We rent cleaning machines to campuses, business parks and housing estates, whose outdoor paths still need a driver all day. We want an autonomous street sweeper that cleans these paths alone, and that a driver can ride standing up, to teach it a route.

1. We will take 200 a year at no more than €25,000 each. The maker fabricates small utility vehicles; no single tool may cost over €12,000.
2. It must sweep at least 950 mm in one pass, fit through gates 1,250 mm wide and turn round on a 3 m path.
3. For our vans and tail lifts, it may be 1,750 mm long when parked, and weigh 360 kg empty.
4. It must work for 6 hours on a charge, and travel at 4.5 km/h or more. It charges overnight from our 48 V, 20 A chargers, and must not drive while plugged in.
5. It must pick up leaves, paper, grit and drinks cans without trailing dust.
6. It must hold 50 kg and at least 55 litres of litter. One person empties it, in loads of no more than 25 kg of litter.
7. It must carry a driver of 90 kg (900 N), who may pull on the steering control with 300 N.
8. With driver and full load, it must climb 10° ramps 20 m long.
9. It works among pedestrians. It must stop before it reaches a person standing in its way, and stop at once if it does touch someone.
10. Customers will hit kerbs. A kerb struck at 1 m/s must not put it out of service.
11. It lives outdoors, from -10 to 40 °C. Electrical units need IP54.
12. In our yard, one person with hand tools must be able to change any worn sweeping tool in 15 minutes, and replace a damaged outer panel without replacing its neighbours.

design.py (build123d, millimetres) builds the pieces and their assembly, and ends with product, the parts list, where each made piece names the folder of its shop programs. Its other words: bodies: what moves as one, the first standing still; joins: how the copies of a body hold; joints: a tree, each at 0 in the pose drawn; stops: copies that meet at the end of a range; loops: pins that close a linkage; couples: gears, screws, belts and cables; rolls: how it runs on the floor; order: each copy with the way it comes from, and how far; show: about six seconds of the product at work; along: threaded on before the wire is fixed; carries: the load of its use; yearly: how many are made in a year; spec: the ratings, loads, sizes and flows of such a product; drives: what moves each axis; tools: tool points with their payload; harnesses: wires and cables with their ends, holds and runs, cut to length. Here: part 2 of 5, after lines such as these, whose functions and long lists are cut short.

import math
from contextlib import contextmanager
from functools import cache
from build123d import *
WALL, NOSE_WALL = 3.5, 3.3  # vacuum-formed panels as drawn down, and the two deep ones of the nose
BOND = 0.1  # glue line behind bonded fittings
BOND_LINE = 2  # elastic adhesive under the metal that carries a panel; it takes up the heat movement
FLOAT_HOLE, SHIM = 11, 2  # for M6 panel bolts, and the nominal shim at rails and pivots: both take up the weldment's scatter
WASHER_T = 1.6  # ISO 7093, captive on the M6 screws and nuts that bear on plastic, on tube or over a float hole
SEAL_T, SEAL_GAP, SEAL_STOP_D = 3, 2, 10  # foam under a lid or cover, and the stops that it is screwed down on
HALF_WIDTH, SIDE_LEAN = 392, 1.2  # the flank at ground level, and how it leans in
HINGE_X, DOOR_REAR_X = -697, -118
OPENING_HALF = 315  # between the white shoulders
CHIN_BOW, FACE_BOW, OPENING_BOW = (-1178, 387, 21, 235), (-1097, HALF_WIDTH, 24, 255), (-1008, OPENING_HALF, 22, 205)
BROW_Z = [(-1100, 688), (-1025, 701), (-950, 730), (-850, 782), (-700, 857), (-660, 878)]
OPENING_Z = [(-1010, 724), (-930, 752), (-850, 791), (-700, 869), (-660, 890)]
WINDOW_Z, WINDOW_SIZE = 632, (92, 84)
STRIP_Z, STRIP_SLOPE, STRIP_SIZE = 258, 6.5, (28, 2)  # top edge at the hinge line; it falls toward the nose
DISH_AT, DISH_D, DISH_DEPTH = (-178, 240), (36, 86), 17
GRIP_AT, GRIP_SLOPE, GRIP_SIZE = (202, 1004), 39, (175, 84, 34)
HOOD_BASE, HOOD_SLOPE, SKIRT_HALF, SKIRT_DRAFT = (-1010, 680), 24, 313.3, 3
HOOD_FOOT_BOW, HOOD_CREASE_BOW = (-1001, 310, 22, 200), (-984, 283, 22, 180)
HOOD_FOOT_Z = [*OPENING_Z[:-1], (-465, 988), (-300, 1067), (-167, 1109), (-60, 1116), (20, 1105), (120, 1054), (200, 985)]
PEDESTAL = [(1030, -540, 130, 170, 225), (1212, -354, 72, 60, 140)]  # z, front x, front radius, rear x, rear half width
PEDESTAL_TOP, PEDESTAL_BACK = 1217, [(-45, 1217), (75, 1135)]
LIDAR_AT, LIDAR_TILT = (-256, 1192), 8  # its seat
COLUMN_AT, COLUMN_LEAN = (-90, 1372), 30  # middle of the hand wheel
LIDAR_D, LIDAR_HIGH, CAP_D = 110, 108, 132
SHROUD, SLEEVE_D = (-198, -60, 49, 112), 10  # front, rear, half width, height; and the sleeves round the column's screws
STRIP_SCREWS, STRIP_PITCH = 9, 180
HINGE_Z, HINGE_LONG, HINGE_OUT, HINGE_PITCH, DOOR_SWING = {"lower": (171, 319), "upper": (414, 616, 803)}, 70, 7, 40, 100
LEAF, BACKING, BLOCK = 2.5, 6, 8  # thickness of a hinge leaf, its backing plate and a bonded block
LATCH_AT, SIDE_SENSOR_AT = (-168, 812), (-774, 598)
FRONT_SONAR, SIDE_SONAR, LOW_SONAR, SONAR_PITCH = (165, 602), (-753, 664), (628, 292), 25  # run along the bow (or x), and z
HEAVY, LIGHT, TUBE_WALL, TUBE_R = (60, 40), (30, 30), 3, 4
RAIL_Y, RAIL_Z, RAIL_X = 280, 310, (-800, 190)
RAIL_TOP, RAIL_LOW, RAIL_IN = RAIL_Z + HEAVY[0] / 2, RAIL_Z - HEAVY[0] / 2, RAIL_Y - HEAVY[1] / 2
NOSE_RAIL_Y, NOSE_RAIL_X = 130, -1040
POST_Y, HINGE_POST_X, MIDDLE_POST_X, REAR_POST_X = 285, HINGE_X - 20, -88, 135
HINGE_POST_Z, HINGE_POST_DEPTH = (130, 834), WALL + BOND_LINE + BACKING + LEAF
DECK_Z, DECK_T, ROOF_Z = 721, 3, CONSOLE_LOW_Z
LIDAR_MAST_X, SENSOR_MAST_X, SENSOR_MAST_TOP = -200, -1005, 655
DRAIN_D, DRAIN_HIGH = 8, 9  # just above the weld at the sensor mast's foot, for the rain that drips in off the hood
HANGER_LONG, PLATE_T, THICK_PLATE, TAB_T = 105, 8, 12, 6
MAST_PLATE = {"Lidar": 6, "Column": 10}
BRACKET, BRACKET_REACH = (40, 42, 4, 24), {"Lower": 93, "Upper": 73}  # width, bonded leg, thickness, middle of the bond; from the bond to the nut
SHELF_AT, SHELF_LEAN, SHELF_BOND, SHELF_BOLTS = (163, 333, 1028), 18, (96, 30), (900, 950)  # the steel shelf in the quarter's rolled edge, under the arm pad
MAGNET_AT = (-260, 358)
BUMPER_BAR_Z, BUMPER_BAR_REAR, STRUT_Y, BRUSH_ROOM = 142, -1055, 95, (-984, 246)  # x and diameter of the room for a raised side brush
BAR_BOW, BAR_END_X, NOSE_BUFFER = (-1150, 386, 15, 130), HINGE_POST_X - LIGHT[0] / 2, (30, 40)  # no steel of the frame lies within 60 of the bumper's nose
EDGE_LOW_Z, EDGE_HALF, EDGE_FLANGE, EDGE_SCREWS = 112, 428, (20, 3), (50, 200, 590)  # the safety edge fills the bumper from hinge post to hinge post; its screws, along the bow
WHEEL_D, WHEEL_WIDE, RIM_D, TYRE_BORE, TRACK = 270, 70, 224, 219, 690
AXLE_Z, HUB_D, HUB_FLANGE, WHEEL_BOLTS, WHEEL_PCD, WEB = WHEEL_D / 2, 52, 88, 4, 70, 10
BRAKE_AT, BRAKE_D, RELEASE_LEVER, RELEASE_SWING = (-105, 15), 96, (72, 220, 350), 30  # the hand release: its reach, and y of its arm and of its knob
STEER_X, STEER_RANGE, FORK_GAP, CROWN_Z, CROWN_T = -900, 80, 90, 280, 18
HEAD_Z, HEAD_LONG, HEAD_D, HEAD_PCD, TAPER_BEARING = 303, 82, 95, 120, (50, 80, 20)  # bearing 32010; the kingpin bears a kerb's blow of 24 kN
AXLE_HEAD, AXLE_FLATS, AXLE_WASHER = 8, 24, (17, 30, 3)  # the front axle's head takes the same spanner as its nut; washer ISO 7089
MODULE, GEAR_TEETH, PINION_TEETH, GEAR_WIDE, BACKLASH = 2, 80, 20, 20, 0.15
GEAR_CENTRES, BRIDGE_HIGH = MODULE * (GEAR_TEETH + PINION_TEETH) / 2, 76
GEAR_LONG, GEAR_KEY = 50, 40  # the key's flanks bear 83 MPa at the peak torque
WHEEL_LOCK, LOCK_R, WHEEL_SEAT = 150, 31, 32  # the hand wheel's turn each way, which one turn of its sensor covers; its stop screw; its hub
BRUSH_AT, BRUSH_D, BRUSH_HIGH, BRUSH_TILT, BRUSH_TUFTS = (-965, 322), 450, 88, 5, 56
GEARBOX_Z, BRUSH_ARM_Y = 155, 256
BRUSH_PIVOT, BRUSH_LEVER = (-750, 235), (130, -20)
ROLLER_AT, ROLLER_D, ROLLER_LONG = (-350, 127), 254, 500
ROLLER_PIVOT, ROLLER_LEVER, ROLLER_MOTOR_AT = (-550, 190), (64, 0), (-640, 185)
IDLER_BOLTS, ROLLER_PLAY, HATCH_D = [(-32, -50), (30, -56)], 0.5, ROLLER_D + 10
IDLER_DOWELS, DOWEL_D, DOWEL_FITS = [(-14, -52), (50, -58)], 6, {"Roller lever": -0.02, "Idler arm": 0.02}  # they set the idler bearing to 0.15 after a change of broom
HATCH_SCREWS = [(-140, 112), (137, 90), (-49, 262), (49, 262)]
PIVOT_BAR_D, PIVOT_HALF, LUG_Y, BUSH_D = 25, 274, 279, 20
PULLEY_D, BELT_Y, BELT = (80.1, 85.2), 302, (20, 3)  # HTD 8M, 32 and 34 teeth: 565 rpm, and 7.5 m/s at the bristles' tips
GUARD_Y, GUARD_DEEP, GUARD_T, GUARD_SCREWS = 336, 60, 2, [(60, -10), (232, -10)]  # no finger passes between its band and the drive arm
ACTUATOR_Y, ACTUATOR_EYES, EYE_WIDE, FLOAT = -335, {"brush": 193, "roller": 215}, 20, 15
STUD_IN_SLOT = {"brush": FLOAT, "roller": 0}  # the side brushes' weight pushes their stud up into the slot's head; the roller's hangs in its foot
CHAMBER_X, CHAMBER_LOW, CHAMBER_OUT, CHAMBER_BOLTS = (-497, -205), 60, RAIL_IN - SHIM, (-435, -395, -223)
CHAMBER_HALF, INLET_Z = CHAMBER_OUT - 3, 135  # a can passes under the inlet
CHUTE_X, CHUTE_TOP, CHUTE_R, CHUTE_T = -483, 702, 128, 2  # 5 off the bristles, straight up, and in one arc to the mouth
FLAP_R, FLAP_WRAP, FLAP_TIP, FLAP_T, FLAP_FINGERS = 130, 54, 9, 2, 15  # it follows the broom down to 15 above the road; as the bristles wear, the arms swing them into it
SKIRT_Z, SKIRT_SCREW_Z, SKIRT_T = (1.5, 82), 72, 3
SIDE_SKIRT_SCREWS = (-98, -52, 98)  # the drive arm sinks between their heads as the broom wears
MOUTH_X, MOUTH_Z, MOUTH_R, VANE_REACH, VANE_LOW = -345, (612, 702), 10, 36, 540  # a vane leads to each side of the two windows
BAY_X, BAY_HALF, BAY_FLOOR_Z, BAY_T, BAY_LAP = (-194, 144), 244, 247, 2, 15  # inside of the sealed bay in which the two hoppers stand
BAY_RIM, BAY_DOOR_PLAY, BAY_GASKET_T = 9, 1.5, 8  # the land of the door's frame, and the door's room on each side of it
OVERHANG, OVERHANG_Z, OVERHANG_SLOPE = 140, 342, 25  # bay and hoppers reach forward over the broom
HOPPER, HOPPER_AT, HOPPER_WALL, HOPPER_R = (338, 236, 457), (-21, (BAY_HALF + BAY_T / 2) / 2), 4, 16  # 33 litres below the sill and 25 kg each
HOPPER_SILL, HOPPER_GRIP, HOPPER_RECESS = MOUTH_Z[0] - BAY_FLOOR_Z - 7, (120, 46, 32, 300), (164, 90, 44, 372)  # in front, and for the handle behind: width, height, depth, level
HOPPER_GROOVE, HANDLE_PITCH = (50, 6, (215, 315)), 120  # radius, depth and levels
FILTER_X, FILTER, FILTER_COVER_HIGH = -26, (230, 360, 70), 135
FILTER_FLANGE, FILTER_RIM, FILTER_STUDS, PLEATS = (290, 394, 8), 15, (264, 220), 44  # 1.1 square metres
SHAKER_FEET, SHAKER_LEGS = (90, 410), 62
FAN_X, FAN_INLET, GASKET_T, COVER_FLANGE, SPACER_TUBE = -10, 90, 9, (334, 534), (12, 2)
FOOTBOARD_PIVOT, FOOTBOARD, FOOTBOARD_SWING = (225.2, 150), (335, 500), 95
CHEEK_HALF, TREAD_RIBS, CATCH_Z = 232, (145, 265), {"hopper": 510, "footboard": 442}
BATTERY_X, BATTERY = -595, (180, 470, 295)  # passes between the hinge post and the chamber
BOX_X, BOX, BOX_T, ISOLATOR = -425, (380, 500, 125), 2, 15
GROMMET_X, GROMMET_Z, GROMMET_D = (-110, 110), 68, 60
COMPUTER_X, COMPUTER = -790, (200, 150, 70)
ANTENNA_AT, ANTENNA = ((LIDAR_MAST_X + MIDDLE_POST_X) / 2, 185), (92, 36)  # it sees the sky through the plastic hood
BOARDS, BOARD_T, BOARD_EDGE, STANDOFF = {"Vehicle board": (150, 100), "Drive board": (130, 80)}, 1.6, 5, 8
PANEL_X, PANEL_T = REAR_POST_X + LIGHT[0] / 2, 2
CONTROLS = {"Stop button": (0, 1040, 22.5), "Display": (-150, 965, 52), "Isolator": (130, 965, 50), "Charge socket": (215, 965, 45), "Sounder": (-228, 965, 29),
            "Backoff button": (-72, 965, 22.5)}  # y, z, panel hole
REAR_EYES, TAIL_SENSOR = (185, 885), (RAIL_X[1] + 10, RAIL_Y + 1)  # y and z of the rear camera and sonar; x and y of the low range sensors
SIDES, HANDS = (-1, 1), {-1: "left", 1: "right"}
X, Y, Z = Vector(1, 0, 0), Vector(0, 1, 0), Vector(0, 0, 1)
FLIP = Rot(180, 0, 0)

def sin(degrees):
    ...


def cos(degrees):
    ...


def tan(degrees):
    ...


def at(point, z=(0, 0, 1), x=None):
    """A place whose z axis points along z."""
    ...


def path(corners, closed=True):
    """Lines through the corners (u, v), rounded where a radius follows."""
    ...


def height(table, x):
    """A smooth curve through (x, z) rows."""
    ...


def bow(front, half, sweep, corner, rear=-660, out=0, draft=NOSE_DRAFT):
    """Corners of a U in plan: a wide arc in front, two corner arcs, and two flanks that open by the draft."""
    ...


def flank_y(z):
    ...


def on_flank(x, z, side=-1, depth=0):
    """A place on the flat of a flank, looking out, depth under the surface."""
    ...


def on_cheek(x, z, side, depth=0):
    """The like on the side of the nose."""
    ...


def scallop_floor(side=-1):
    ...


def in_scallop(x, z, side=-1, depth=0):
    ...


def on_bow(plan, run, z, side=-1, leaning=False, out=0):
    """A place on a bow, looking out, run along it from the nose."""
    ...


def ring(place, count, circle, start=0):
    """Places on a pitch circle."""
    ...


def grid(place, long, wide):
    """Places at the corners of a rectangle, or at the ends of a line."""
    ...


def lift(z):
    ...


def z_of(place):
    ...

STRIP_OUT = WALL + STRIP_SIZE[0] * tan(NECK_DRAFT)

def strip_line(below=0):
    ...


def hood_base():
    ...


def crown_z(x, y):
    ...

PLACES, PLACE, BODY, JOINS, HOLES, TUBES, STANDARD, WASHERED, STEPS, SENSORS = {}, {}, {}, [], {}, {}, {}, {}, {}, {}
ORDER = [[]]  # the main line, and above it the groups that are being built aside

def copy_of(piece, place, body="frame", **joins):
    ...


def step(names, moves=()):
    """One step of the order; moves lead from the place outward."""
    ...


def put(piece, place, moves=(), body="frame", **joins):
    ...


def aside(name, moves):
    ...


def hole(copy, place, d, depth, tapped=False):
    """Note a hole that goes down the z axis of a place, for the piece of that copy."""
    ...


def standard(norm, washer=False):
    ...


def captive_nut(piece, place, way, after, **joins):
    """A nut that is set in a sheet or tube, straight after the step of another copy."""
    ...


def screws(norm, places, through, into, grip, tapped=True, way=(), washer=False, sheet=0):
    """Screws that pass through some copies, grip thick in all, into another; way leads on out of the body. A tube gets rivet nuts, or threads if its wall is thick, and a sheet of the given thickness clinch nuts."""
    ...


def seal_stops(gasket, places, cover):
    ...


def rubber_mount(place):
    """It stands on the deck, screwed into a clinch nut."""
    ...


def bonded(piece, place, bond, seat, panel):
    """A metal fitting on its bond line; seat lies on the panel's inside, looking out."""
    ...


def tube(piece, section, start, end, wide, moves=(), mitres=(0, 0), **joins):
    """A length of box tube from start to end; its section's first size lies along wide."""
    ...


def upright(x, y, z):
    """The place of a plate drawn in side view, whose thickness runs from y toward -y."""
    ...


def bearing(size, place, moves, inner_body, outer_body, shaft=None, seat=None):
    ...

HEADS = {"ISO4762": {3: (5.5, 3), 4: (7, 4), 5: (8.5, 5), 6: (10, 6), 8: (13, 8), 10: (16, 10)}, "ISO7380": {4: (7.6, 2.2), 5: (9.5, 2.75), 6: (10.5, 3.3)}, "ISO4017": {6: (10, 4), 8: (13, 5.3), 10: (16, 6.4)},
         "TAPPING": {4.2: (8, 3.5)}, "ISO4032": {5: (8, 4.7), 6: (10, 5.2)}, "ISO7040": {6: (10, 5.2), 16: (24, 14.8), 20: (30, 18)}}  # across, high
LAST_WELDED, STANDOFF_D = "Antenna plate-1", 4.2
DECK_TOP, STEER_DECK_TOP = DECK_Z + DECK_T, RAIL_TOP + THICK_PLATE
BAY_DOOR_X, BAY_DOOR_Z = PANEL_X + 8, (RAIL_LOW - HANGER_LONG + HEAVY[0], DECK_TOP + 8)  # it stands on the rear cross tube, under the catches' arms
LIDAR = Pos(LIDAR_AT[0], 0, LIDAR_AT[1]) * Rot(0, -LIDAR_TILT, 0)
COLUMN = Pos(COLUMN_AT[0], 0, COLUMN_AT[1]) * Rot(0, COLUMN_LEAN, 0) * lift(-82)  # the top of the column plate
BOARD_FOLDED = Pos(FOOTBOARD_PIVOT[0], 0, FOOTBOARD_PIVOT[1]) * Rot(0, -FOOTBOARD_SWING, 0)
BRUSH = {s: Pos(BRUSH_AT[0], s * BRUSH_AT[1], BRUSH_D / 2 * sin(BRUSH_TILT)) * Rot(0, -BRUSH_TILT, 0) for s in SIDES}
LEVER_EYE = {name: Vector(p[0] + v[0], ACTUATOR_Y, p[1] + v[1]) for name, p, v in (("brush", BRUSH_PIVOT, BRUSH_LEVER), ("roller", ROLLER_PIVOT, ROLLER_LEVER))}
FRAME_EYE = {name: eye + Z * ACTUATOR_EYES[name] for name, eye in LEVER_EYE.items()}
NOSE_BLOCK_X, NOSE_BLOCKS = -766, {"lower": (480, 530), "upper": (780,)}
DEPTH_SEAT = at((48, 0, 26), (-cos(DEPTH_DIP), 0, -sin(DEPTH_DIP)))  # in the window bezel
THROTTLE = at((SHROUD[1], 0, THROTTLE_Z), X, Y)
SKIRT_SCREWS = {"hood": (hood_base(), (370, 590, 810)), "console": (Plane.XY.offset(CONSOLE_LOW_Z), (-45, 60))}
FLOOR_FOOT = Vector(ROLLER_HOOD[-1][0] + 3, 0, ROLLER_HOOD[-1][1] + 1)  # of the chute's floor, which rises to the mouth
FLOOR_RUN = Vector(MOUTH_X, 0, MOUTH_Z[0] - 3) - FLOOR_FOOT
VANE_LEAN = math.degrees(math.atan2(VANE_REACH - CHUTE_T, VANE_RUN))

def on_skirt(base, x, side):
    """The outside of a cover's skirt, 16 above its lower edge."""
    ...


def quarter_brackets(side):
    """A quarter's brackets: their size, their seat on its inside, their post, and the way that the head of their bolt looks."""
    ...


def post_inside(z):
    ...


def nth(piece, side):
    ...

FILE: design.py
def weld_frame():
    """Chassis and upper frame, MIG welded in a jig. Gives the tabs that the nose and the covers are screwed to."""
    x0, x1 = RAIL_X
    rails = [tube("Rail", HEAVY, (x0, s * RAIL_Y, RAIL_Z), (x1, s * RAIL_Y, RAIL_Z), Z, Z * 100 if s > 0 else ()) for s in SIDES]
    crosses = [tube("Cross tube", HEAVY, (x, -RAIL_IN, RAIL_Z), (x, RAIL_IN, RAIL_Z), Z, Z * 100, weld=rails) for x in (x0 + 20, -540)]
    noses = [tube("Nose rail", HEAVY, (NOSE_RAIL_X, s * NOSE_RAIL_Y, RAIL_Z), (x0, s * NOSE_RAIL_Y, RAIL_Z), Z, Z * 100, weld=crosses[0]) for s in SIDES]
    tip = tube("Nose cross tube", HEAVY, (NOSE_RAIL_X + 20, 20 - NOSE_RAIL_Y, RAIL_Z), (NOSE_RAIL_X + 20, NOSE_RAIL_Y - 20, RAIL_Z), Z, Z * 100, weld=noses)
    put("Bumper stay", upright(0, THICK_PLATE / 2, 0), X * -100, weld=tip)
    struts = [put("Bumper strut", upright(0, s * STRUT_Y + PLATE_T / 2, 0), X * -100, weld=tip) for s in SIDES]
    bumper_bar = put("Bumper bar", lift(BUMPER_BAR_Z), Z * -50, weld=struts)
    low, hangers, mounts = RAIL_LOW - HANGER_LONG, [], {}
    for s, rail in zip(SIDES, rails):
        front, rear = (tube("Hanger", HEAVY, (x, s * RAIL_Y, low), (x, s * RAIL_Y, RAIL_LOW), X, Z * -150, weld=rail) for x in (0, x1 - 30))
        hangers.append(rear)
        for place in (at((x, s * RAIL_IN, RAIL_Z), Y * s) for x in CHAMBER_BOLTS):
            hole(rail, place * lift(HEAVY[1] + 1), SPACER_TUBE[0] + 0.2, HEAVY[1] + 2)
            put("Rail sleeve", place, Y * (s * 60), weld=rail)
        put("Axle foot", Pos(0, s * RAIL_Y, low - 10), Z * -100, weld=front)
        y = s * (LUG_Y + PLATE_T / 2) + PLATE_T / 2
        for piece, (x, z) in (("Brush lug", BRUSH_PIVOT), ("Roller lug", ROLLER_PIVOT)):
            put(piece, upright(x, y, z), Z * -150, weld=rail)
        put("Footboard lug", upright(FOOTBOARD_PIVOT[0], y, FOOTBOARD_PIVOT[1]), X * 100, weld=rear)
        put("Range sensor bracket", at((DISH_AT[0], s * (flank_y(DISH_AT[1]) - 48), DISH_AT[1]), Y * s, X * -s), Z * -150, weld=rail)
    tail = tube("Rear cross tube", HEAVY, (x1 - 20, -RAIL_IN, low + 30), (x1 - 20, RAIL_IN, low + 30), Z, Z * -150, weld=hangers)
    sill = put("Bay sill", at((BAY_X[1], 0, 0), X, Y), Z * 150, weld=tail)
    wall = put("Bay front", Location(), Z * 150, weld=rails)
    bay = [wall, sill, *(put("Bay half", Pos(sum(BAY_X) / 2, 0) * Rot(0, 0, turn), Z * 150, weld=[sill, wall]) for turn in (180, 0))]
    put("Bay divider", upright(0, BAY_T / 2, BAY_FLOOR_Z), Z * 150, weld=bay)
    for s in SIDES:
        bay.append(put("Bay cheek", upright(0, s * (BAY_HALF + 1.5 * BAY_T) + BAY_T / 2, 0), Z * 150, weld=[wall, nth("Bay half", s)]))
        put("Bay lip", Pos(BAY_X[0] - OVERHANG, s * CHAMBER_HALF / 2, MOUTH_Z[0] - BAY_T), X * 50, weld=wall)
    steer_deck = put("Steering deck", Pos(STEER_X, 0, RAIL_TOP), Z * 100, weld=[*noses, tip, crosses[0]])
    put("Battery tray", Pos(BATTERY_X, 0, RAIL_TOP), Z * 100, weld=rails + crosses[1:])
    sensor_mast = tube("Sensor mast", LIGHT, (SENSOR_MAST_X, 0, STEER_DECK_TOP), (SENSOR_MAST_X, 0, SENSOR_MAST_TOP), X, Z * 100, weld=steer_deck)
    hole(sensor_mast, at((SENSOR_MAST_X - LIGHT[0] / 2, 0, STEER_DECK_TOP + DRAIN_HIGH), -X) * lift(1), DRAIN_D, TUBE_WALL + 2)
    for eye in FRAME_EYE.values():
        lug = put("Actuator lug", upright(eye.X, -RAIL_Y - 20, eye.Z), Y * -100, weld=rails[0])
        put("Short stud", upright(eye.X, -RAIL_Y - 23, eye.Z), Y * -100, weld=lug)
    hinge_posts, waist_z = [], DECK_Z - LIGHT[0] / 2
    for s, rail in zip(SIDES, rails):
        arm = tube("Outrigger", LIGHT, (HINGE_POST_X, s * (RAIL_Y + 20), RAIL_Z), (HINGE_POST_X, s * post_inside(RAIL_Z), RAIL_Z), Z, Y * (s * 100), (0, -SIDE_LEAN), weld=rail)
        ends = [on_flank(HINGE_POST_X, z, s, HINGE_POST_DEPTH + LIGHT[0] / 2).position for z in HINGE_POST_Z]
        hinge_posts.append(tube("Hinge post", LIGHT, *ends, Y * s, Y * (s * 100), weld=[arm, bumper_bar]))
        put("Catch bracket", at((MAGNET_AT[0], s * (flank_y(MAGNET_AT[1]) - WALL - 12), MAGNET_AT[1]), Y * s, Z), Z * 100, weld=rail)
        for part, levels in NOSE_BLOCKS.items():
            mounts[part, s] = [put("Nose tab", on_cheek(NOSE_BLOCK_X, z, s, NOSE_WALL + BOND_LINE + BLOCK + TAB_T), X * -100, weld=hinge_posts[-1]) for z in levels]
    waist = tube("Waist cross tube", LIGHT, (HINGE_POST_X, -post_inside(waist_z), waist_z), (HINGE_POST_X, post_inside(waist_z), waist_z), Z, X * 100, (SIDE_LEAN, -SIDE_LEAN), weld=hinge_posts)
    bearers = [waist, *bay]
    for s, rail in zip(SIDES, rails):
        posts = [tube(piece, LIGHT, (x, s * POST_Y, RAIL_TOP), (x, s * POST_Y, ROOF_Z - 30), X, Z * 100, weld=rail) for piece, x in (("Middle post", MIDDLE_POST_X), ("Rear post", REAR_POST_X))]
        for piece, a, b, ends in (("Waist rail", HINGE_POST_X, MIDDLE_POST_X, [waist, posts[0]]), ("Rear waist rail", MIDDLE_POST_X, REAR_POST_X, posts)):
            bearers.append(tube(piece, LIGHT, (a + 15, s * POST_Y, waist_z), (b - 15, s * POST_Y, waist_z), Z, Y * (s * 150), weld=ends))
    with aside("deck", Z * 400):  # its nuts and studs are pressed in while it is still a flat sheet
        put("Deck", lift(DECK_Z), weld=bearers)
    tube("Catch stub", HEAVY, *((PANEL_X + HEAVY[1] / 2, y - POST_Y, CATCH_Z["footboard"]) for y in (-15, 15)), Z, X * 100, weld="Rear post-1")
    middle = hood_base().offset(-15)  # the roof rails' middle line
    roof = lambda x: middle.origin.Z + (x - middle.origin.X) * tan(HOOD_SLOPE)
    knee, tops = middle.origin.X + (ROOF_Z - 15 - middle.origin.Z) / tan(HOOD_SLOPE), []
    for s in SIDES:
        y = s * POST_Y
        stub = tube("Roof stub", LIGHT, (HINGE_POST_X, y, DECK_Z), (HINGE_POST_X, y, roof(HINGE_POST_X) - 15 / cos(HOOD_SLOPE)), X, Z * 200, (0, HOOD_SLOPE), weld=waist)
        top = tube("Top rail", LIGHT, (knee, y, ROOF_Z - 15), (PANEL_X, y, ROOF_Z - 15), Z, Z * 100, (-HOOD_SLOPE / 2, 0), weld=[nth("Middle post", s), nth("Rear post", s)])
        slope = tube("Roof rail", LIGHT, (HINGE_POST_X - 25, y, roof(HINGE_POST_X - 25)), (knee, y, ROOF_Z - 15), Z, middle.z_dir * 200, (0, HOOD_SLOPE / 2), weld=[stub, top])
        tops.append(top)
        for (cover, (base, spots)), rail in zip(SKIRT_SCREWS.items(), (slope, top)):
            mounts[cover, s] = [put("Roof tab", on_skirt(base, x, s) * lift(-WALL - 10), Y * (s * 100), weld=rail) for x in spots]
    for name, x, seat, lean in (("Lidar", LIDAR_MAST_X, LIDAR, LIDAR_TILT), ("Column", MIDDLE_POST_X, COLUMN, -COLUMN_LEAN)):
        cross = tube("Top cross tube", LIGHT, (x, 15 - POST_Y, ROOF_Z - 15), (x, POST_Y - 15, ROOF_Z - 15), Z, Z * 100, weld=tops)
        under = (seat * lift(-MAST_PLATE[name])).position
        mast = tube(f"{name} mast", LIGHT, (x, 0, ROOF_Z), (x, 0, under.Z + (x - under.X) * tan(lean)), X, Z * 100, (0, lean), weld=cross)
        put(f"{name} plate", seat * lift(-MAST_PLATE[name]), Z * 100, weld=mast)
    put("Antenna plate", Pos(*ANTENNA_AT, ROOF_Z), Z * 100, weld=["Top cross tube-1", "Top cross tube-2"])
    return mounts


def fit_wheel(hub, middle, name):
    """A tyre stretched on its rim and bonded there, and bolted to a hub; the place's z axis looks out of the dish."""
    with aside(name + " rim", z_of(middle) * 100):
        rim = put("Rim", middle, (), name)
        put("Tyre", middle, z_of(middle) * 100, name, press=rim, glue=rim)
    screws("ISO4017 M8x20", ring(middle, WHEEL_BOLTS, WHEEL_PCD, 45), [rim], hub, WEB)


def end_screw(shaft, place, norm="ISO4017 M8x20", washer="End washer", gap=1):
    """A washer and screw that hold a keyed hub against its shaft's shoulder."""
    put(washer, place, z_of(place) * 30, BODY[shaft])
    screws(norm, [place * lift(3)], [], shaft, 3 + gap)


def fit_running_gear():
    shafts = [copy_of("Half shaft", at((0, 0, AXLE_Z), Y * s), HANDS[s] + " wheel") for s in SIDES]
    release = copy_of("Brake lever", upright(BRAKE_AT[0], RELEASE_LEVER[1], AXLE_Z + BRAKE_AT[1]), "brake release")
    case = step([copy_of("Transaxle", lift(AXLE_Z)), *shafts, release], Z * -250)[0]
    for s, shaft in zip(SIDES, shafts):
        screws("ISO4017 M10x25", grid(Pos(0, s * RAIL_Y, AXLE_Z + 18) * FLIP, 92, 0), [case], nth("Axle foot", s), 12)
        middle = at((0, s * TRACK / 2, AXLE_Z), Y * s)
        hub = put("Rear hub", middle, Y * (s * 100), BODY[shaft])
        end_screw(shaft, middle * lift(8))
        fit_wheel(hub, middle, BODY[shaft])
    head, wide = Pos(STEER_X, 0, HEAD_Z), TAPER_BEARING[2]
    with aside("steering head", Z * 100):  # the cones are pressed on the kingpin as it goes in, and not fitted with their cups
        housing = put("Steering housing", head)
        bearing(32010, head * lift(wide) * FLIP, Z * -50, "fork", "frame", "Kingpin-1", housing)
        bearing(32010, head * lift(HEAD_LONG - wide), Z * 50, "fork", "frame", "Kingpin-1", housing)
    screws("ISO4762 M10x25", ring(Pos(STEER_X, 0, STEER_DECK_TOP + THICK_PLATE), 6, HEAD_PCD, 30), [housing], "Steering deck-1", THICK_PLATE)
    middle = at((STEER_X, 0, AXLE_Z), -Y)
    with aside("front wheel and fork", Z * -300):
        crown = put("Fork crown", Pos(STEER_X, 0, CROWN_Z), (), "fork")
        put("Kingpin", Pos(STEER_X, 0, CROWN_Z), Z * 50, "fork", weld=crown)
        for s in SIDES:
            put("Fork leg", upright(STEER_X, s * (FORK_GAP + PLATE_T) / 2 + PLATE_T / 2, AXLE_Z), Y * (s * 50), "fork", weld=crown)
        with aside("front wheel", Z * -200):
            hub = put("Front hub", middle, (), "front wheel")
            bearing(32004, middle * lift(17), Y * -50, "fork", "front wheel", seat=hub)
            put("Bearing spacer", middle * lift(-17), Y * 80, "fork")
            bearing(32004, middle * lift(-17) * FLIP, Y * 50, "fork", "front wheel", seat=hub)
            fit_wheel(hub, middle, "front wheel")
            for s in SIDES:
                put("Axle spacer", at((STEER_X, s * 32, AXLE_Z), Y * s), Y * (s * 40), "fork")
        put("Front axle", at((STEER_X, -FORK_GAP / 2 - PLATE_T, AXLE_Z), Y), Y * -160, "fork")
        washer = put(standard("ISO7089 M16"), at((STEER_X, FORK_GAP / 2 + PLATE_T, AXLE_Z), Y), Y * 40, "fork")
        put(standard("ISO7040 M16"), PLACE[washer] * lift(AXLE_WASHER[2]), Y * 40, "fork")
    gear = head * lift(HEAD_LONG)
    put("Key 8x7x40", gear * Pos(8.5, 0, 2 + GEAR_KEY / 2), X * 30, "fork")
    put("Steering gear", gear, Z * 100, "fork")
    put(standard("ISO7040 M20"), gear * lift(GEAR_LONG), Z * 50, "fork")
    top = Pos(STEER_X, GEAR_CENTRES, STEER_DECK_TOP + BRIDGE_HIGH)
    with aside("steering drive", [Z * 40, Y * 400]):
        bridge = put("Servo bridge", top)
        turned = top * Rot(0, 0, 180 / PINION_TEETH)
        servo, shaft = step([copy_of("Steering servo", top), copy_of("Servo shaft", turned, "pinion")], Z * 80)
        screws("ISO4762 M5x12", ring(top * lift(-4) * FLIP, 4, 52, 45), [bridge], servo, 4)
        put("Steering pinion", turned * lift(-37), Z * -60, "pinion")
        end_screw(shaft, turned * lift(-37) * FLIP, "ISO4762 M5x12", "Small end washer")
    screws("ISO4762 M6x10", grid(top * Pos(0, 8, 4 - BRIDGE_HIGH), 190, 56), [bridge], "Steering deck-1", 4)


def fit_chamber():
    half = CHAMBER_HALF
    with aside("chamber", [X * -4, Z * -750]):
        left = put("Hatch side", upright(0, -half, 0))
        walls = [put(piece, Location(), Y * 100, weld=left) for piece in ("Chute", "Roller hood")]
        starts = [(Pos(CHUTE_X + CHUTE_T / 2 * (1 + sin(VANE_LEAN)), y + way * CHUTE_T / 2), way) for y, way in ((-half, 1), (0, -1), (0, 1), (half, -1))]
        vanes = [put("Chute vane", start * Rot(0, 0, way * VANE_LEAN) * upright(0, CHUTE_T / 2, 0), X * 150, weld=walls[0]) for start, way in starts]
        walls.append(put("Chute floor", at(FLOOR_FOOT, FLOOR_RUN.cross(Y), FLOOR_RUN), Y * 100, weld=left))
        right = put("Chamber side", upright(0, half + 3, 0), Y * 100, weld=walls)
        flange = put("Mouth flange", at((MOUTH_X, 0, 0), X, Y), X * 100, weld=[left, right, *vanes])
        put("Mouth gasket", at((MOUTH_X + 3, 0, 0), X, Y), X * 100, glue=flange)
    for s, side in zip(SIDES, (left, right)):
        for face in (at((x, s * CHAMBER_OUT, RAIL_Z), Y * s) for x in CHAMBER_BOLTS):
            put("Rail shim", face, Z * -60)
            screws("ISO4017 M6x50", [face * lift(SHIM + HEAVY[1])], [], side, SHIM + HEAVY[1], washer=True, sheet=3)


def fit_skirts():
    x1, middle, cross = CHAMBER_X[1], sum(CHAMBER_X) / 2, (-225, -75, 75, 225)
    seats = [("Side", at((middle, s * y, SKIRT_SCREW_Z), Y * s, X * -s), wall, SIDE_SKIRT_SCREWS) for y, s, wall in ((CHAMBER_OUT + 3, -1, "Roller hatch-1"), (CHAMBER_OUT, 1, "Chamber side-1"))]
    seats.append(("Cross", at((x1, 0, SKIRT_SCREW_Z), X, Y), "Roller hood-1", cross))
    lip = at((CHUTE_X - CHUTE_T / 2, 0, INLET_Z + 13), -X, -Y)
    layers = [put("Inlet flap", Location(), Z * -80 - X * 10), put("Cross clamp strip", lip * lift(FLAP_T), Z * -80 - X * 10)]
    screws("ISO7380 M5x8", [lip * Pos(x, 0, FLAP_T + 2) for x in cross], layers, "Chute-1", FLAP_T + 2, sheet=CHUTE_T)
    for kind, seat, wall, spots in seats:
        layers = [put(f"{kind} skirt", seat, Z * -80), put(f"{kind} clamp strip", seat * lift(SKIRT_T), Z * -80)]
        heads = [seat * Pos(x, 0, SKIRT_T + 2) for x in spots]
        if kind == "Side":
            screws("ISO7380 M5x10", heads, layers, wall, SKIRT_T + 2, sheet=3)
            continue
        screws("ISO7380 M5x12", heads, [*layers, wall], wall, SKIRT_T + 4, tapped=False)
        for head in heads:
            put(standard("ISO4032 M5"), head * lift(-SKIRT_T - 4) * FLIP, [z_of(head) * -10, Z * -80])


def fit_bushes(lug, pivot, bush="Pivot bush"):
    for s in SIDES:
        put(bush, at((pivot[0], s * LUG_Y, pivot[1]), Y * s), Y * (-s * 40), press=nth(lug, s))


def pivot_bar(pivot, body):
    return put("Pivot bar", at((pivot[0], -PIVOT_HALF, pivot[1]), Y), (), body)


def fit_pivot_screws(bar, pivot, way=-Z):
    """The shims are chosen, from none to twice the nominal, to leave 0.3 of end play between the welded lugs."""
    for s in SIDES:
        end = at((pivot[0], s * PIVOT_HALF, pivot[1]), Y * s)
        put("Pivot shim", end, way * 40, BODY[bar])
        put("Shoulder screw", end, Y * (s * 50), BODY[bar])
        hole(bar, end, 12, 24, True)


def fit_actuator(name):
    case = copy_of("Actuator case", at(FRAME_EYE[name], Z, X), f"{name} actuator")
    step([case, copy_of("Actuator rod", at(LEVER_EYE[name] - Z * STUD_IN_SLOT[name], Z, X), f"{name} rod")], Y * -100)
    for eye, body in ((FRAME_EYE[name], "frame"), (LEVER_EYE[name], f"{name} arms")):
        put(standard("DIN6799 8"), at(eye - Y * (EYE_WIDE / 2 + 0.55), -Y, -X), X * 30, body)


def fit_roller_bearing(s, y, plate, piece):
    face = at((ROLLER_AT[0], s * y, ROLLER_AT[1]), Y * s)
    with aside(HANDS[s] + " roller bearing", Y * (s * 130)):
        housing = put("Roller housing", face, (), "roller arms")
        inner = bearing(6204, face * lift(-6), Y * (-s * 40), "roller", "roller arms", seat=housing)[0]
        journal = put(piece, face, Y * (-s * 100), "roller", press=inner)
    screws("ISO4762 M6x16", ring(face * lift(8), 4, 82, 45), [housing], plate, 8)
    return journal


def fit_roller_drive():
    fit_bushes("Roller lug", ROLLER_PIVOT)
    (x, z), arms = ROLLER_PIVOT, "roller arms"
    with aside("roller unit", Z * -300):
        bar = pivot_bar(ROLLER_PIVOT, arms)
        lever, plate = (put(piece, upright(x, s * (PIVOT_HALF - 4) + 4, z), Y * (s * 50), arms, weld=bar) for s, piece in zip(SIDES, ("Roller lever", "Drive arm")))
        put("Long stud", upright(LEVER_EYE["roller"].X, 5 - PIVOT_HALF, LEVER_EYE["roller"].Z), Y * -50, arms, weld=lever)
        for spot in IDLER_DOWELS:
            put(standard(f"ISO2338 {DOWEL_D}x{2 * PLATE_T}"), PLACE[lever] * Pos(*spot), Y * -30, arms, press=lever)
        journal = fit_roller_bearing(1, PIVOT_HALF, plate, "Drive journal")
        put("Spring pin 8x80", PLACE[journal] * at((-40, 0, -42), X), X * 200, "roller", press=journal)
        seat = at((ROLLER_MOTOR_AT[0], PIVOT_HALF - PLATE_T, ROLLER_MOTOR_AT[1]), Y)
        motor, shaft = step([copy_of("Roller motor", seat, arms), copy_of("Roller motor shaft", seat, "roller drive")], Y * -100)
        screws("ISO4017 M6x16", ring(seat * lift(PLATE_T), 4, 80, 45), [], motor, PLATE_T)
        for piece, (px, pz), carrier in (("Motor pulley", ROLLER_MOTOR_AT, shaft), ("Roller pulley", ROLLER_AT, journal)):
            if carrier == journal:
                put("Key 5x5x14", at((px + 5.5, BELT_Y + 12, pz), Y), X * 40, "roller")
            put(piece, at((px, BELT_Y, pz), Y), Y * 60, BODY[carrier])
            end_screw(carrier, at((px, BELT_Y + 24, pz), Y))
        put("Belt", upright(0, BELT_Y + BELT[0] + 1, 0), (), arms)
        ORDER[-1][-1]["in_place"] = "wound"
    fit_pivot_screws(bar, ROLLER_PIVOT)
    fit_actuator("roller")
    face = at((ROLLER_MOTOR_AT[0], GUARD_Y + GUARD_T, ROLLER_MOTOR_AT[1]), -Y, (ROLLER_AT[0] - ROLLER_MOTOR_AT[0], 0, ROLLER_AT[1] - ROLLER_MOTOR_AT[1]))
    heads, band = [face * Pos(*spot) * FLIP for spot in GUARD_SCREWS], face * lift(GUARD_T + GUARD_DEEP / 2)
    with aside("belt guard", Y * 150):
        guard = put("Guard plate", face, (), arms)
        for piece, place in (("Notched guard band", band), ("Guard band", band * FLIP)):
            put(piece, place, Y * -60, arms, weld=guard)
        for head in heads:
            put("Guard spacer", head * FLIP * lift(GUARD_T), Y * -70, arms, weld=guard)
    screws("ISO4762 M6x70", heads, [guard], plate, GUARD_Y + GUARD_T - PIVOT_HALF)


def fit_roller():
    """The roller slides in from the left, until the slot in its core takes the driver's pin; the hatch and the idler arm follow."""
    put("Roller brush", at((ROLLER_AT[0], 0, ROLLER_AT[1]), Y), Y * -700, "roller")
    with aside("roller hatch", [Y * -2.5, X * 30, Y * -150]):
        hatch = put("Roller hatch", upright(0, -CHAMBER_OUT, 0))
    heads = [upright(ROLLER_AT[0] + x, -CHAMBER_OUT - 3, z) for x, z in HATCH_SCREWS]
    screws("ISO7380 M5x8", heads, [hatch], "Hatch side-1", 3, sheet=3)
    seat = upright(ROLLER_PIVOT[0], -PIVOT_HALF, ROLLER_PIVOT[1])
    with aside("idler", Y * -250):
        plate = put("Idler arm", seat, (), "roller arms")
        fit_roller_bearing(-1, PIVOT_HALF + PLATE_T, plate, "Idler journal")
    screws("ISO4017 M8x16", [seat * Pos(*spot, PLATE_T) for spot in IDLER_BOLTS], [plate], "Roller lever-1", PLATE_T)


def fit_side_brushes():
    fit_bushes("Brush lug", BRUSH_PIVOT)
    (x, z), arms = BRUSH_PIVOT, "brush arms"
    with aside("side brush unit", Z * -300):
        bar = pivot_bar(BRUSH_PIVOT, arms)
        plates = [put("Brush arm", upright(x, s * (BRUSH_ARM_Y - 4) + 4, z), Y * (s * 60), arms, weld=bar) for s in SIDES]
        lever = put("Brush lever", upright(x, PLATE_T - PIVOT_HALF, z), Y * -50, arms, weld=bar)
        put("Long stud", upright(LEVER_EYE["brush"].X, 5 - PIVOT_HALF, LEVER_EYE["brush"].Z), Y * -50, arms, weld=lever)
        for s, plate in zip(SIDES, plates):
            middle = BRUSH[s] * lift(GEARBOX_Z)
            case = copy_of("Brush gearmotor", middle * Rot(90 + 90 * s, 0, 0), arms)
            step([case, copy_of("Brush shaft", middle, HANDS[s] + " brush")], Y * (s * 100))
            screws("ISO4762 M6x16", grid(PLACE[case] * at((0, BRUSH_AT[1] - BRUSH_ARM_Y + PLATE_T, 0), Y), 48, 40), [plate], case, PLATE_T)
    fit_pivot_screws(bar, BRUSH_PIVOT)
    fit_actuator("brush")
    for s, hand in HANDS.items():  # with its cross bolt drawn from the side, a raised brush drops off its shaft
        body, across_hub = hand + " brush", BRUSH[s] * at((0, s * 16, BRUSH_HIGH + 20), Y * s)
        with aside(body, z_of(BRUSH[s]) * -130):
            hub = put("Brush hub", BRUSH[s] * lift(BRUSH_HIGH), (), body)
            brush = put("Side brush", BRUSH[s], z_of(BRUSH[s]) * -40, body)
            screws("ISO4017 M6x20", ring(BRUSH[s] * lift(BRUSH_HIGH - 12) * FLIP, 3, 60), [brush], hub, 12, washer=True)
        put(standard("ISO4762 M6x40"), across_hub, Y * (s * 60), body)
        put(standard("ISO7040 M6"), across_hub * lift(-32) * FLIP, Y * (-s * 30), body)


def fit_air():
    """The shaker floats on four rubber mounts, and its two edges beat the tips of the pleats."""
    seat = Pos(FILTER_X, 0, DECK_TOP)
    feet, top = grid(seat, *SHAKER_FEET), seat * lift(ISOLATOR + SHAKER_LEGS)
    mounts = [rubber_mount(place) for place in feet]
    for place in feet:
        put("Filter spacer", place * lift(ISOLATOR), Z * 30)
    with aside("shaker", [Z * 20, X * 450]):
        frame = put("Shaker frame", top)
        screws("ISO4762 M5x10", grid(top * Pos(0, -110, 7), 62, 0), [put("Shaker motor", top * Pos(0, -110, 2), Z * 60)], frame, 5, sheet=2)
    for place, mount in zip(feet, mounts):
        screws("ISO4762 M6x70", [place * lift(ISOLATOR + SHAKER_LEGS + 2)], [frame], mount, SHAKER_LEGS + 2)
    place, outlet = Pos(FAN_X, 0, DECK_TOP + SEAL_GAP + FILTER_COVER_HIGH + WALL), seat * Pos(-72, -170, SEAL_GAP + FILTER_COVER_HIGH)
    stops = [*grid(seat, 200, COVER_FLANGE[1] - 18), *grid(seat, COVER_FLANGE[0] - 22, 300)]
    with aside("filter cover", [Z * 120, X * 500]):
        cover = put("Filter cover", seat * lift(SEAL_GAP))
        seal_stops(put("Cover gasket", seat * lift(SEAL_GAP - SEAL_T), Z * -30, glue=cover), stops, cover)
        hole(cover, outlet * lift(5), 20, 7)
        put("Cover grommet", outlet, Z * 30)
        backing = put("Fan backing plate", place * lift(-WALL - BACKING), Z * -160, glue=cover)
    screws("ISO7380 M5x12", [stop * lift(SEAL_GAP + WALL) for stop in stops], [cover], "Deck-1", SEAL_GAP + WALL, sheet=DECK_T)
    fan = step([copy_of("Fan", place), copy_of("Fan wheel", place, "fan wheel")], X * 400)[0]
    screws("ISO4762 M5x14", grid(place * lift(4), 80, 210), [fan, cover], backing, 4 + WALL)


def fit_filter():
    """It hangs under the deck on four wing nuts, and comes out through the bay when the hoppers are out."""
    seat = Pos(FILTER_X, 0, DECK_Z)
    frame = step([copy_of("Filter frame", seat), copy_of("Filter pleats", seat, glue="Filter frame-1")], [Z * -100, X * 450])[0]
    for place in grid(seat * lift(DECK_T), *FILTER_STUDS):
        hole("Deck-1", place * lift(1), 6, DECK_T + 2)
        hole(frame, place, 8, DECK_T + FILTER_FLANGE[2] + 1)
        captive_nut(standard("STUD M6x20"), place * FLIP, Z, "Deck-1", press="Deck-1")
        put(standard("DIN315 M6"), place * lift(-DECK_T - FILTER_FLANGE[2]) * FLIP, Z * -30)


def fit_catch(body, seat, host):
    base = step([copy_of("Turn catch base", seat), copy_of("Turn catch arm", seat, body)], X * 60)[0]
    screws("ISO7380 M5x14", grid(seat * lift(4), 0, 44), [base], host, 4)


def fit_driving_place():
    fit_bushes("Footboard lug", FOOTBOARD_PIVOT, "Footboard bush")
    with aside("footboard", X * 200):
        bar = pivot_bar(FOOTBOARD_PIVOT, "footboard")
        cheeks = [put("Footboard cheek", BOARD_FOLDED * upright(0, s * (CHEEK_HALF + 4) + 4, 0), Y * (s * 80), "footboard", weld=bar) for s in SIDES]
        ribs = [put("Tread rib", BOARD_FOLDED * at((x - PLATE_T / 2, 0, 0), X, Y), z_of(BOARD_FOLDED) * 80, "footboard", weld=cheeks) for x in TREAD_RIBS]
        tread = put("Tread", BOARD_FOLDED, z_of(BOARD_FOLDED) * 80, "footboard", weld=cheeks + ribs)
        put("Presence mat", BOARD_FOLDED * lift(28), z_of(BOARD_FOLDED) * 40, "footboard", glue=tread)
    fit_pivot_screws(bar, FOOTBOARD_PIVOT)
    fit_catch("footboard catch", at((PANEL_X + HEAVY[1], -POST_Y, CATCH_Z["footboard"]), X, Y), "Catch stub-1")
    seat = Pos(RAIL_X[1] - 20, 15 - CHEEK_HALF, RAIL_LOW - HANGER_LONG) * FLIP  # 3 from the heel of the lowered board
    screws("ISO4762 M4x20", grid(seat * lift(12), 16, 0), [put("Footboard switch", seat, Z * -60)], "Rear cross tube-1", 12)
    seat = at((SENSOR_MAST_X + 15, 0, 570), X, Z)
    screws("ISO4762 M4x35", grid(seat, 30, 0), ["Sensor mast-1"], put("Planar lidar", Pos(SENSOR_MAST_X - 45, 0, 546), X * -100), 30)


def fit_column():
    up, wheel, t = z_of(COLUMN), "hand wheel", MAST_PLATE["Lidar"]
    screws("ISO4762 M5x14", ring(LIDAR * lift(-t) * FLIP, 4, 80, 45), ["Lidar plate-1"], put("Top lidar", LIDAR, z_of(LIDAR) * 100), t)
    with aside("shroud", Z * 150):
        shroud = put("Column shroud", COLUMN)
        for place in ring(COLUMN, 4, 66, 45):  # the column's screws clamp these, and not the plastic
            hole(shroud, place * lift(4), SLEEVE_D - 0.02, 5)
            put("Shroud sleeve", place, up * 20, press=shroud)
        put("Shroud foot", lift(PEDESTAL_TOP - 2), Z * -20, glue=shroud)
        case = step([copy_of("Throttle case", THROTTLE), copy_of("Throttle lever", at((THROTTLE * lift(16)).position, up), "throttle")], X * 60)[0]
        hole(shroud, THROTTLE * Pos(22, 0, 1), 18, 5)
        screws("ISO7380 M4x10", [THROTTLE * Pos(y, 0, -3) * FLIP for y in (-21, 5)], [shroud], case, 3)
    with aside("column", up * 150):
        housing = put("Column housing", COLUMN)
        lower = bearing(6002, COLUMN * lift(-22), up * 70, wheel, "frame", seat=housing)[0]
        put("Column spacer", COLUMN * lift(-13), up * 70)
        upper = bearing(6002, COLUMN * lift(12), up * 40, wheel, "frame", seat=housing)[0]
        cap = put("Column cap", COLUMN * lift(21), up * 20)
        screws("ISO4762 M8x12", [COLUMN * Pos(-LOCK_R, 0, 23)], [cap], housing, 2)  # its head is the hand wheel's stop
        put("Friction washer", COLUMN * lift(23), up * 20, glue=cap)
        shaft = put("Column shaft", COLUMN, up * 90, wheel, press=[lower, upper])
        put("Circlip", COLUMN * lift(-23.05), up * -30, wheel, snap=shaft)
        put("Sensor magnet", COLUMN * lift(-31), up * -40, wheel, glue=shaft)
        screws("ISO4762 M3x16", ring(COLUMN * lift(-43) * FLIP, 2, 39, 90), [put("Angle sensor", COLUMN * lift(-33) * FLIP, up * -40)], housing, 10)
    screws("ISO7380 M5x30", ring(COLUMN * lift(23), 4, 66, 45), [cap, housing, shroud], "Column plate-1", 23)
    seat = COLUMN * lift(WHEEL_SEAT)
    put("Key 5x5x14", seat * Pos(4.5, 0, 12), Plane(COLUMN).x_dir * 30, wheel)
    with aside(wheel, up * 80):
        pair = [put("Hand wheel", seat, (), wheel), put("Stop disc", seat * lift(-5), up * -30, wheel)]
        for place in grid(seat * lift(-5) * FLIP, 0, 34):
            for copy, depth in zip(pair, (16, 6)):
                hole(copy, place, 4, depth)
            put("Spring pin 4x14", place * lift(-15), up * -30, wheel, press=pair)
    end_screw(shaft, seat * lift(25), "ISO4762 M5x12", "Small end washer")
    cap = put("Lidar cap", LIDAR * lift(LIDAR_HIGH), z_of(LIDAR) * 30)
    screws("ISO7380 M4x12", grid(LIDAR * lift(LIDAR_HIGH + 6), 0, 50), [cap], "Top lidar-1", 6)


BOX_FLOOR = Pos(BOX_X, 0, DECK_TOP + ISOLATOR + BOX_T)
BOX_UNITS = {"Motor controller": (0, 95, (150, 90)), "Contactor": (135, 60, (0, 64)), "Main fuse": (-140, 130, (0, 96)), "Fuse block": (-135, -5, (0, 90)), "Converter": (0, -15, (136, 0)), "Safety relay": (129, -35, (0, 66))}  # x, y, screw pattern
BOARD_AT = {"Vehicle board": (-85, -135), "Drive board": (95, -145)}


def board_holes(piece):
    x, y = (size / 2 - BOARD_EDGE for size in BOARDS[piece])
    return [(u, v) for u in (-x, 0, x) for v in (-y, y)]


def fit_battery():
    seat = Pos(BATTERY_X, 0, RAIL_TOP + 4)
    screws("ISO4017 M6x16", grid(seat * lift(4), 50, BATTERY[1] + 32), [put("Battery", seat, Y * 700)], "Battery tray-1", 4, sheet=4)


def bar_edge(inset=0):
    return bow(*BAR_BOW, rear=BAR_END_X, out=-inset, draft=0)


def fit_safety_edge():
    """The bumper's free hem lies on it. With the chin on a rubber buffer, the nose gives 40; from creep speed the machine stops in 21."""
    (wide, t), line = EDGE_FLANGE, path(bar_edge(EDGE_FLANGE[0] / 2), closed=False)
    heads = [Pos(line @ (0.5 + s * run / line.length)) * lift(BUMPER_BAR_Z + PLATE_T + t) for s in SIDES for run in EDGE_SCREWS]
    screws("ISO7380 M5x10", heads, [put("Safety edge", Location(), X * -450)], "Bumper bar-1", t)
    seat = at((CHIN_BOW[0] + NOSE_WALL + BOND + NOSE_BUFFER[1], 0, strip_screws()[STRIP_SCREWS // 2].position.Z), -X)
    hole("Bumper stay-1", seat, 6, 13, True)
    put("Nose buffer", seat, X * -30)


def fit_guards():
    """The antenna, the low sensors that look astern, and the coupler for the hood's cameras."""
    seat = PLACE["Antenna plate-1"]
    screws("ISO4762 M4x10", grid(seat * FLIP, 50, 0), ["Antenna plate-1"], put("Antenna", seat * lift(DECK_T), Z * 60), DECK_T, way=[Z * -40, Y * 300])
    for s, hand in HANDS.items():
        seat = at((TAIL_SENSOR[0], s * TAIL_SENSOR[1], RAIL_Z), X, Y * s)
        with aside(hand + " tail sensor", X * 100):
            bracket, upward = put("Tail sensor bracket", seat), at(seat.position, X, Z)
            SENSORS["tail", s] = put("Range sensor", upward, X * 40)
            screws("ISO4762 M4x10", grid(upward * lift(-3) * FLIP, 24, 0), [bracket], SENSORS["tail", s], 3)
        screws("ISO7380 M5x12", grid(at((RAIL_X[1] - 25, s * (RAIL_Y + HEAVY[1] / 2 + 3), RAIL_Z), Y * s), 20, 0), [bracket], nth("Rail", s), 3)
    seat = Location(hood_base()) * Pos(620, -POST_Y, -LIGHT[0]) * FLIP
    screws("ISO4762 M4x25", grid(seat * lift(18), 52, 0), [put("Camera coupler", seat, Y * -100)], "Roof rail-1", 18)

def fit_electronics():
    long, wide, high = BOX
    feet = grid(Pos(BOX_X, 0, DECK_TOP), long - 40, wide - 80)
    mounts = [rubber_mount(place) for place in feet]
    with aside("electronics box", [Z * 30, X * -110, Z * 500]):
        tray = put("Box tray", BOX_FLOOR)
        for s in SIDES:
            put("Box end", BOX_FLOOR * at((s * long / 2, 0, 0), X * s, Y * s), X * (s * 50), weld=tray)
            for x in GROMMET_X:
                put("Box grommet", BOX_FLOOR * at((x, s * (wide / 2 - BOX_T), GROMMET_Z), Y * s), Y * (s * 30))
        for piece, (x, y, pattern) in BOX_UNITS.items():
            screws("ISO4762 M4x10", grid(BOX_FLOOR * Pos(x, y, 4), *pattern), [put(piece, BOX_FLOOR * Pos(x, y), Z * 160)], tray, 4, sheet=BOX_T)
        for piece, (x, y) in BOARD_AT.items():
            corners = [BOX_FLOOR * Pos(x + u, y + v) for u, v in board_holes(piece)]
            posts = [captive_nut(standard(f"STANDOFF M3x{STANDOFF + BOX_T}"), place * lift(-BOX_T), -Z, tray, press=tray) for place in corners]
            put(piece, BOX_FLOOR * Pos(x, y, STANDOFF), Z * 160)
            for place, post in zip(corners, posts):
                hole(tray, place * lift(1), STANDOFF_D, BOX_T + 2)
                screws("ISO4762 M3x8", [place * lift(STANDOFF + BOARD_T)], [], post, BOARD_T, tapped=False)
    for place, mount in zip(feet, mounts):
        screws("ISO4762 M6x8", [place * lift(ISOLATOR + BOX_T)], [tray], mount, BOX_T)
    seat = Pos(COMPUTER_X, 0, DECK_TOP)
    screws("ISO4762 M5x10", grid(seat * lift(4), COMPUTER[0] + 16, 110), [put("Computer", seat, Z * 200)], "Deck-1", 4, sheet=DECK_T)
    with aside("rear panel", X * 250):
        panel = put("Rear panel", at((PANEL_X, 0, 0), X, Y))
        for piece, (y, z, d) in CONTROLS.items():
            seat = at((PANEL_X + PANEL_T, y, z), X, Y)
            screws("ISO7380 M4x10", grid(seat * lift(4), 52, 52)[::3], [put(piece, seat, X * 100)], panel, 4, sheet=PANEL_T)
        for s, fit in zip(SIDES, (fit_camera, fit_sonar)):
            SENSORS["panel", s] = fit(panel, at((PANEL_X + PANEL_T, s * REAR_EYES[0], REAR_EYES[1]), X, Y))
    for s in SIDES:
        screws("ISO7380 M6x16", [at((PANEL_X + PANEL_T, s * POST_Y, z), X) for z in (750, 980)], [panel], nth("Rear post", s), PANEL_T)


def close_box():
    rim = BOX_FLOOR * lift(BOX[2])
    stops = [rim * Pos(x, s * (BOX[1] / 2 - 14)) for x in (-150, 0, 150) for s in SIDES]
    with aside("box lid", [Z * 30, X * -110, Z * 400]):
        lid = put("Box lid", rim * lift(SEAL_GAP))
        seal_stops(put("Lid gasket", rim * lift(SEAL_GAP - SEAL_T), Z * -40, glue=lid), stops, lid)
    screws("ISO4762 M4x10", [stop * lift(SEAL_GAP + BOX_T) for stop in stops], [lid], "Box tray-1", SEAL_GAP + BOX_T, sheet=BOX_T)


def hinge_place(z, side):
    return on_flank(HINGE_X, z, side, -HINGE_OUT)


def camera_places():
    """On the pedestal's front, the hood's front and the shelf of the nose."""
    (z0, x0, *_), (z1, x1, *_) = PEDESTAL
    foot, crease = HOOD_FOOT_BOW[0], HOOD_CREASE_BOW[0]
    slopes = [((x0, z0), (x1, z1), 0.68), ((foot, height(HOOD_FOOT_Z, foot)), (crease, crown_z(crease, 0) - 6), 0.55),
              ((FACE_BOW[0], height(BROW_Z, FACE_BOW[0])), (OPENING_BOW[0], height(OPENING_Z, OPENING_BOW[0])), 0.66)]
    return [at((a[0] + (b[0] - a[0]) * t, 0, a[1] + (b[1] - a[1]) * t), (a[1] - b[1], 0, b[0] - a[0]), Y) for a, b, t in slopes]


def fit_camera(panel, place):
    hole(panel, place * lift(2), 25, 9)
    return put("Camera", place, z_of(place) * 40, glue=panel)  # bedded in polyurethane sealant


def fit_sonar(panel, place):
    for eye in grid(place * lift(2), SONAR_PITCH, 0):
        hole(panel, eye * Rot(0, 0, 40), 18, 9)
    return put("Sonar", place, z_of(place) * -40, glue=panel)


def fit_cover(panel, cover, mounts):
    """The tabs are drilled from one jig after welding; the float holes take up the moulding's scatter and its heat movement."""
    base, spots = SKIRT_SCREWS[cover]
    for s in SIDES:
        for x, tab in zip(spots, mounts[cover, s]):
            hole(panel, on_skirt(base, x, s) * lift(1), FLOAT_HOLE, WALL + 2)
            screws("ISO7380 M6x12", [on_skirt(base, x, s)], [], tab, WALL, washer=True)


def fit_hood(mounts):
    """Its six screws, and the plugs of its cameras, lie behind the upper doors; with it off, the fuses, boards and computer are open."""
    with aside("hood", [Vector(-3, 0, 57), X * -250, Z * 300]):
        panel = put("Hood", Location(hood_base()))
        for name, place in zip(("pedestal", "hood"), camera_places()):
            SENSORS[name] = fit_camera(panel, place)
        put("Camera visor", camera_places()[0], z_of(camera_places()[0]) * 40, glue=SENSORS["pedestal"])
    fit_cover(panel, "hood", mounts)


def fit_behind_doors():
    for s, hand in HANDS.items():
        bracket = nth("Range sensor bracket", s)
        SENSORS["rear", s] = put("Range sensor", PLACE[bracket] * Rot(0, 0, 90 - 90 * s), Y * (s * 60))
        screws("ISO4762 M4x10", grid(PLACE[bracket] * lift(-3) * FLIP, 24, 0), [bracket], SENSORS["rear", s], 3, way=[X * -50, Z * -200])
        for z in sum(HINGE_Z.values(), ()):
            leaf = put(f"{hand.capitalize()} hinge pin", hinge_place(z, s), Y * (s * 60))
            screws("ISO7380 M5x12", grid(on_flank(HINGE_POST_X, z, s, HINGE_POST_DEPTH - LEAF), 0, HINGE_PITCH), [leaf], nth("Hinge post", s), LEAF)


def fit_flank(s):
    hand, out = HANDS[s], z_of(on_flank(0, 0, s))
    bracket = nth("Catch bracket", s)
    screws("ISO4762 M6x10", [PLACE[bracket] * lift(-3) * FLIP], [bracket], put("Door magnet", PLACE[bracket], out * 60), 3)
    for tier, levels in HINGE_Z.items():
        body = f"{hand} {tier} door"
        with aside(body, [Plane(hinge_place(0, s)).y_dir * (-s * 23), X * 7, out * 200]):
            door = put(body.capitalize(), Location(), (), body)
            for z in levels:
                seat = on_flank(HINGE_X + 26, z, s, WALL)
                plate = bonded("Hinge backing plate", seat * lift(-BOND_LINE - BACKING), "Hinge bond", seat, door)
                leaf = put(f"{hand.capitalize()} hinge socket", hinge_place(z, s), X * -80, body)
                screws("ISO7380 M5x8", grid(on_flank(HINGE_X + 26, z, s, HINGE_POST_DEPTH) * FLIP, 0, HINGE_PITCH), [leaf], plate, LEAF)
            if tier == "upper":
                seat = in_scallop(*LATCH_AT, s)
                hole(door, seat * lift(1), 22, 6)
                latch, handle = step([copy_of("Latch housing", seat, body), copy_of("Latch handle", seat, hand + " latch")], z_of(seat) * 50)
                screws("ISO7380 M4x10", grid(seat * lift(-WALL) * FLIP, 0, 66), [door], latch, WALL)
                put("Latch cam", seat, z_of(seat) * -30, hand + " latch")
                screws("ISO7380 M5x8", [seat * lift(-17) * FLIP], [], handle, 0.5)
            else:
                hole(door, on_flank(*DISH_AT, s, DISH_DEPTH - 1), 25, 6)
                put("Striker", on_flank(*MAGNET_AT, s, WALL + 2), out * -40, body, glue=door)
    with aside(hand + " quarter", out * 200):
        quarter = put(hand.capitalize() + " quarter", Location())
        bolts = []
        for size, seat, post, way in quarter_brackets(s):
            post, bond, normal = nth(post, s), (seat * lift(-BOND_LINE)).position, z_of(seat)
            face = PLACE[post].position.X - way.X * LIGHT[0] / 2
            place = at((face + BRACKET[3] - BRACKET[2] * (way.X > 0), bond.Y, bond.Z), (0, normal.Y, normal.Z))
            nut = (place * lift(-BRACKET_REACH[size])).position
            bolts.append((bonded(f"{size} panel bracket", place, "Bracket bond", seat, quarter), BRACKET[2], post, at((face, nut.Y, nut.Z), way)))
        seat, face = shelf_seat(s), REAR_POST_X - LIGHT[0] / 2
        bond = put("Shelf bond", seat * lift(-BOND_LINE), z_of(seat) * -40, glue=quarter)
        with aside(hand + " arm bracket", Y * (-s * 80) - Z * 20):
            shelf = put("Arm shelf", seat * lift(-BOND_LINE - TAB_T), glue=bond)
            bracket = put("Arm bracket", at((face - TAB_T * (s > 0), 0, 0), X * s, Y * s), Z * -50, weld=shelf)
        bolts += [(bracket, TAB_T, nth("Rear post", s), at((face, s * POST_Y, z), X)) for z in SHELF_BOLTS]
        insert = put(hand.capitalize() + " insert", Location(scallop_floor(s)), out * 50)
        screws("TAPPING 4.2x13", [in_scallop(x, z, s, WALL) * FLIP for x, z in ((40, 922), (145, 822))], [quarter], insert, WALL)
        put(hand.capitalize() + " arm pad", grip_place(s), Z * 60, glue=quarter)
    for bracket, t, post, nut in bolts:  # straight through the posts, from the doorway and from behind
        layers = [post, "Rear panel-1"] if nut.position.X > 0 and nut.position.Z > DECK_Z else [post]
        grip = LIGHT[0] + PANEL_T * (len(layers) - 1)
        for copy in layers:
            hole(copy, at((nut.position.X, s * POST_Y, nut.position.Z), z_of(nut)) * lift(grip + 1), FLOAT_HOLE, grip + 2)
        way = [X * -200, Y * (s * 68), Z * -nut.position.Z] if nut.position.X < 0 else []  # up behind the shut doors, which the fitter would open
        screws("ISO4017 M6x45", [nut * lift(grip)], [], bracket, grip, way=way, washer=True, sheet=t)


def shelf_seat(side):
    x, y, z = SHELF_AT
    return at((x, side * y, z), (tan(GRIP_SLOPE), side * tan(SHELF_LEAN), 1), (1, 0, -tan(GRIP_SLOPE)))


def grip_place(side):
    return Pos(GRIP_AT[0], side * (OPENING_HALF + 2 + GRIP_SIZE[2] / 2), GRIP_AT[1]) * Rot(0, GRIP_SLOPE, 0)


def strip_screws():
    places = []
    for k in range(STRIP_SCREWS):
        run, out = (k - STRIP_SCREWS // 2) * STRIP_PITCH, STRIP_OUT + STRIP_SIZE[1]
        places.append(on_bow(CHIN_BOW, run, height(strip_line(STRIP_SIZE[0] / 2), on_bow(CHIN_BOW, run, 0, out=out).position.X), out=out))
    return places


def fit_nose(mounts):
    blocks, middle, grip = {}, strip_screws()[STRIP_SCREWS // 2], NOSE_WALL + STRIP_OUT + STRIP_SIZE[1]
    for part in NOSE_BLOCKS:
        with aside(part + " nose", X * -600):
            nose = put(part.capitalize() + " nose", Location())
            for s in SIDES:
                seats = [PLACE[tab] * lift(TAB_T) * Rot(0, 0, 90) for tab in mounts[part, s]]
                blocks[s] = [bonded("Bonded block", seat, "Block bond", seat * lift(BLOCK + BOND_LINE), nose) for seat in seats]
                if part == "upper":
                    SENSORS["front", s] = fit_sonar(nose, on_bow(FACE_BOW, *FRONT_SONAR, s, leaning=True))
                    continue
                SENSORS["side", s] = fit_sonar(nose, on_cheek(*SIDE_SONAR, s) * Rot(0, 0, 90))
                SENSORS["low", s] = fit_sonar(nose, on_bow(CHIN_BOW, *LOW_SONAR, s) * Rot(0, 0, 90))
                seat = on_cheek(*SIDE_SENSOR_AT, s)
                hole(nose, seat * lift(1), 50, 6)
                SENSORS["cheek", s] = put("Range sensor", seat * lift(-44) * Rot(0, 0, 90 * s), Y * (-s * 40), glue=put("Sensor cup", seat, z_of(seat) * -40, glue=nose))
            if part == "upper":
                bezel = put("Window bezel", Pos(FACE_BOW[0], 0, WINDOW_Z), X * 120, glue=nose)
                seat = PLACE[bezel] * DEPTH_SEAT
                screws("ISO4762 M3x8", grid(seat * lift(-3) * FLIP, 24, 0), [bezel], put("Depth camera", seat, z_of(seat) * 80), 3)
                SENSORS["shelf"] = fit_camera(nose, camera_places()[2])
            else:
                layers = [nose, put("Bumper", Location(), X * -550), put("Retaining strip", Location(), X * -550)]
                for place in strip_screws():
                    if abs(place.position.Y) > 1:
                        screws("ISO7380 M6x16", [place], layers, nose, grip, tapped=False)
                        seat = place * lift(-grip - 0.15 - WASHER_T)
                        hole(put(standard("ISO4032 M6", washer=True), seat * FLIP, z_of(place) * -30), seat, 6, HEADS["ISO4032"][6][1], True)
        if part == "upper":
            screws("ISO4762 M4x40", [at((SENSOR_MAST_X - 48, 0, WINDOW_Z), -X)], [bezel], "Sensor mast-1", 33)
        else:
            screws("ISO7380 M6x16", [middle], layers, "Nose buffer-1", grip)
        for s in SIDES:
            for tab, nut in zip(mounts[part, s], blocks[s]):  # straight across the nose, which is open above until the hood goes on
                hole(tab, PLACE[tab] * lift(TAB_T + 1), FLOAT_HOLE, TAB_T + 2)
                screws("ISO4017 M6x14", [PLACE[tab] * FLIP], [], nut, TAB_T, way=[Y * (-s * 50), Z * 600], washer=True)


def fit_hoppers():
    """The hoppers stand free in the bay, each with 7 of play across, 12 along and 9 above; only the steel door seals."""
    for s, hand in HANDS.items():
        body, place = hand + " hopper", Pos(HOPPER_AT[0], s * HOPPER_AT[1], BAY_FLOOR_Z)
        with aside(body, X * 560):
            hopper, seat = put("Hopper", place, (), body), place * at((HOPPER[0] / 2 - HOPPER_RECESS[2], 0, HOPPER_RECESS[3]), X, Y)
            screws("ISO4017 M6x20", grid(seat * lift(-HOPPER_WALL) * FLIP, HANDLE_PITCH, 0), [hopper], put("Hopper handle", seat, X * 60, body), HOPPER_WALL, washer=True)
    with aside("bay door", X * 200):
        door, seat = put("Bay door", Pos(BAY_DOOR_X, 0, 0), (), "bay door"), at((BAY_DOOR_X, 0, 600), X, Y)
        put("Bay gasket", at((BAY_DOOR_X - BAY_T - BAY_GASKET_T, 0, 0), X, Y), X * -50, "bay door", glue=door)
        screws("ISO7380 M6x12", grid(seat * lift(-BAY_T) * FLIP, HANDLE_PITCH, 0), [door], put("Hopper handle", seat, X * 60, "bay door"), BAY_T)
    for s in SIDES:
        fit_catch(HANDS[s] + " catch", at((PANEL_X, s * POST_Y, CATCH_Z["hopper"]), X, Y * -s), nth("Rear post", s))


panel_mounts = weld_frame()
fit_chamber()
fit_running_gear()
fit_roller_drive()
fit_roller()
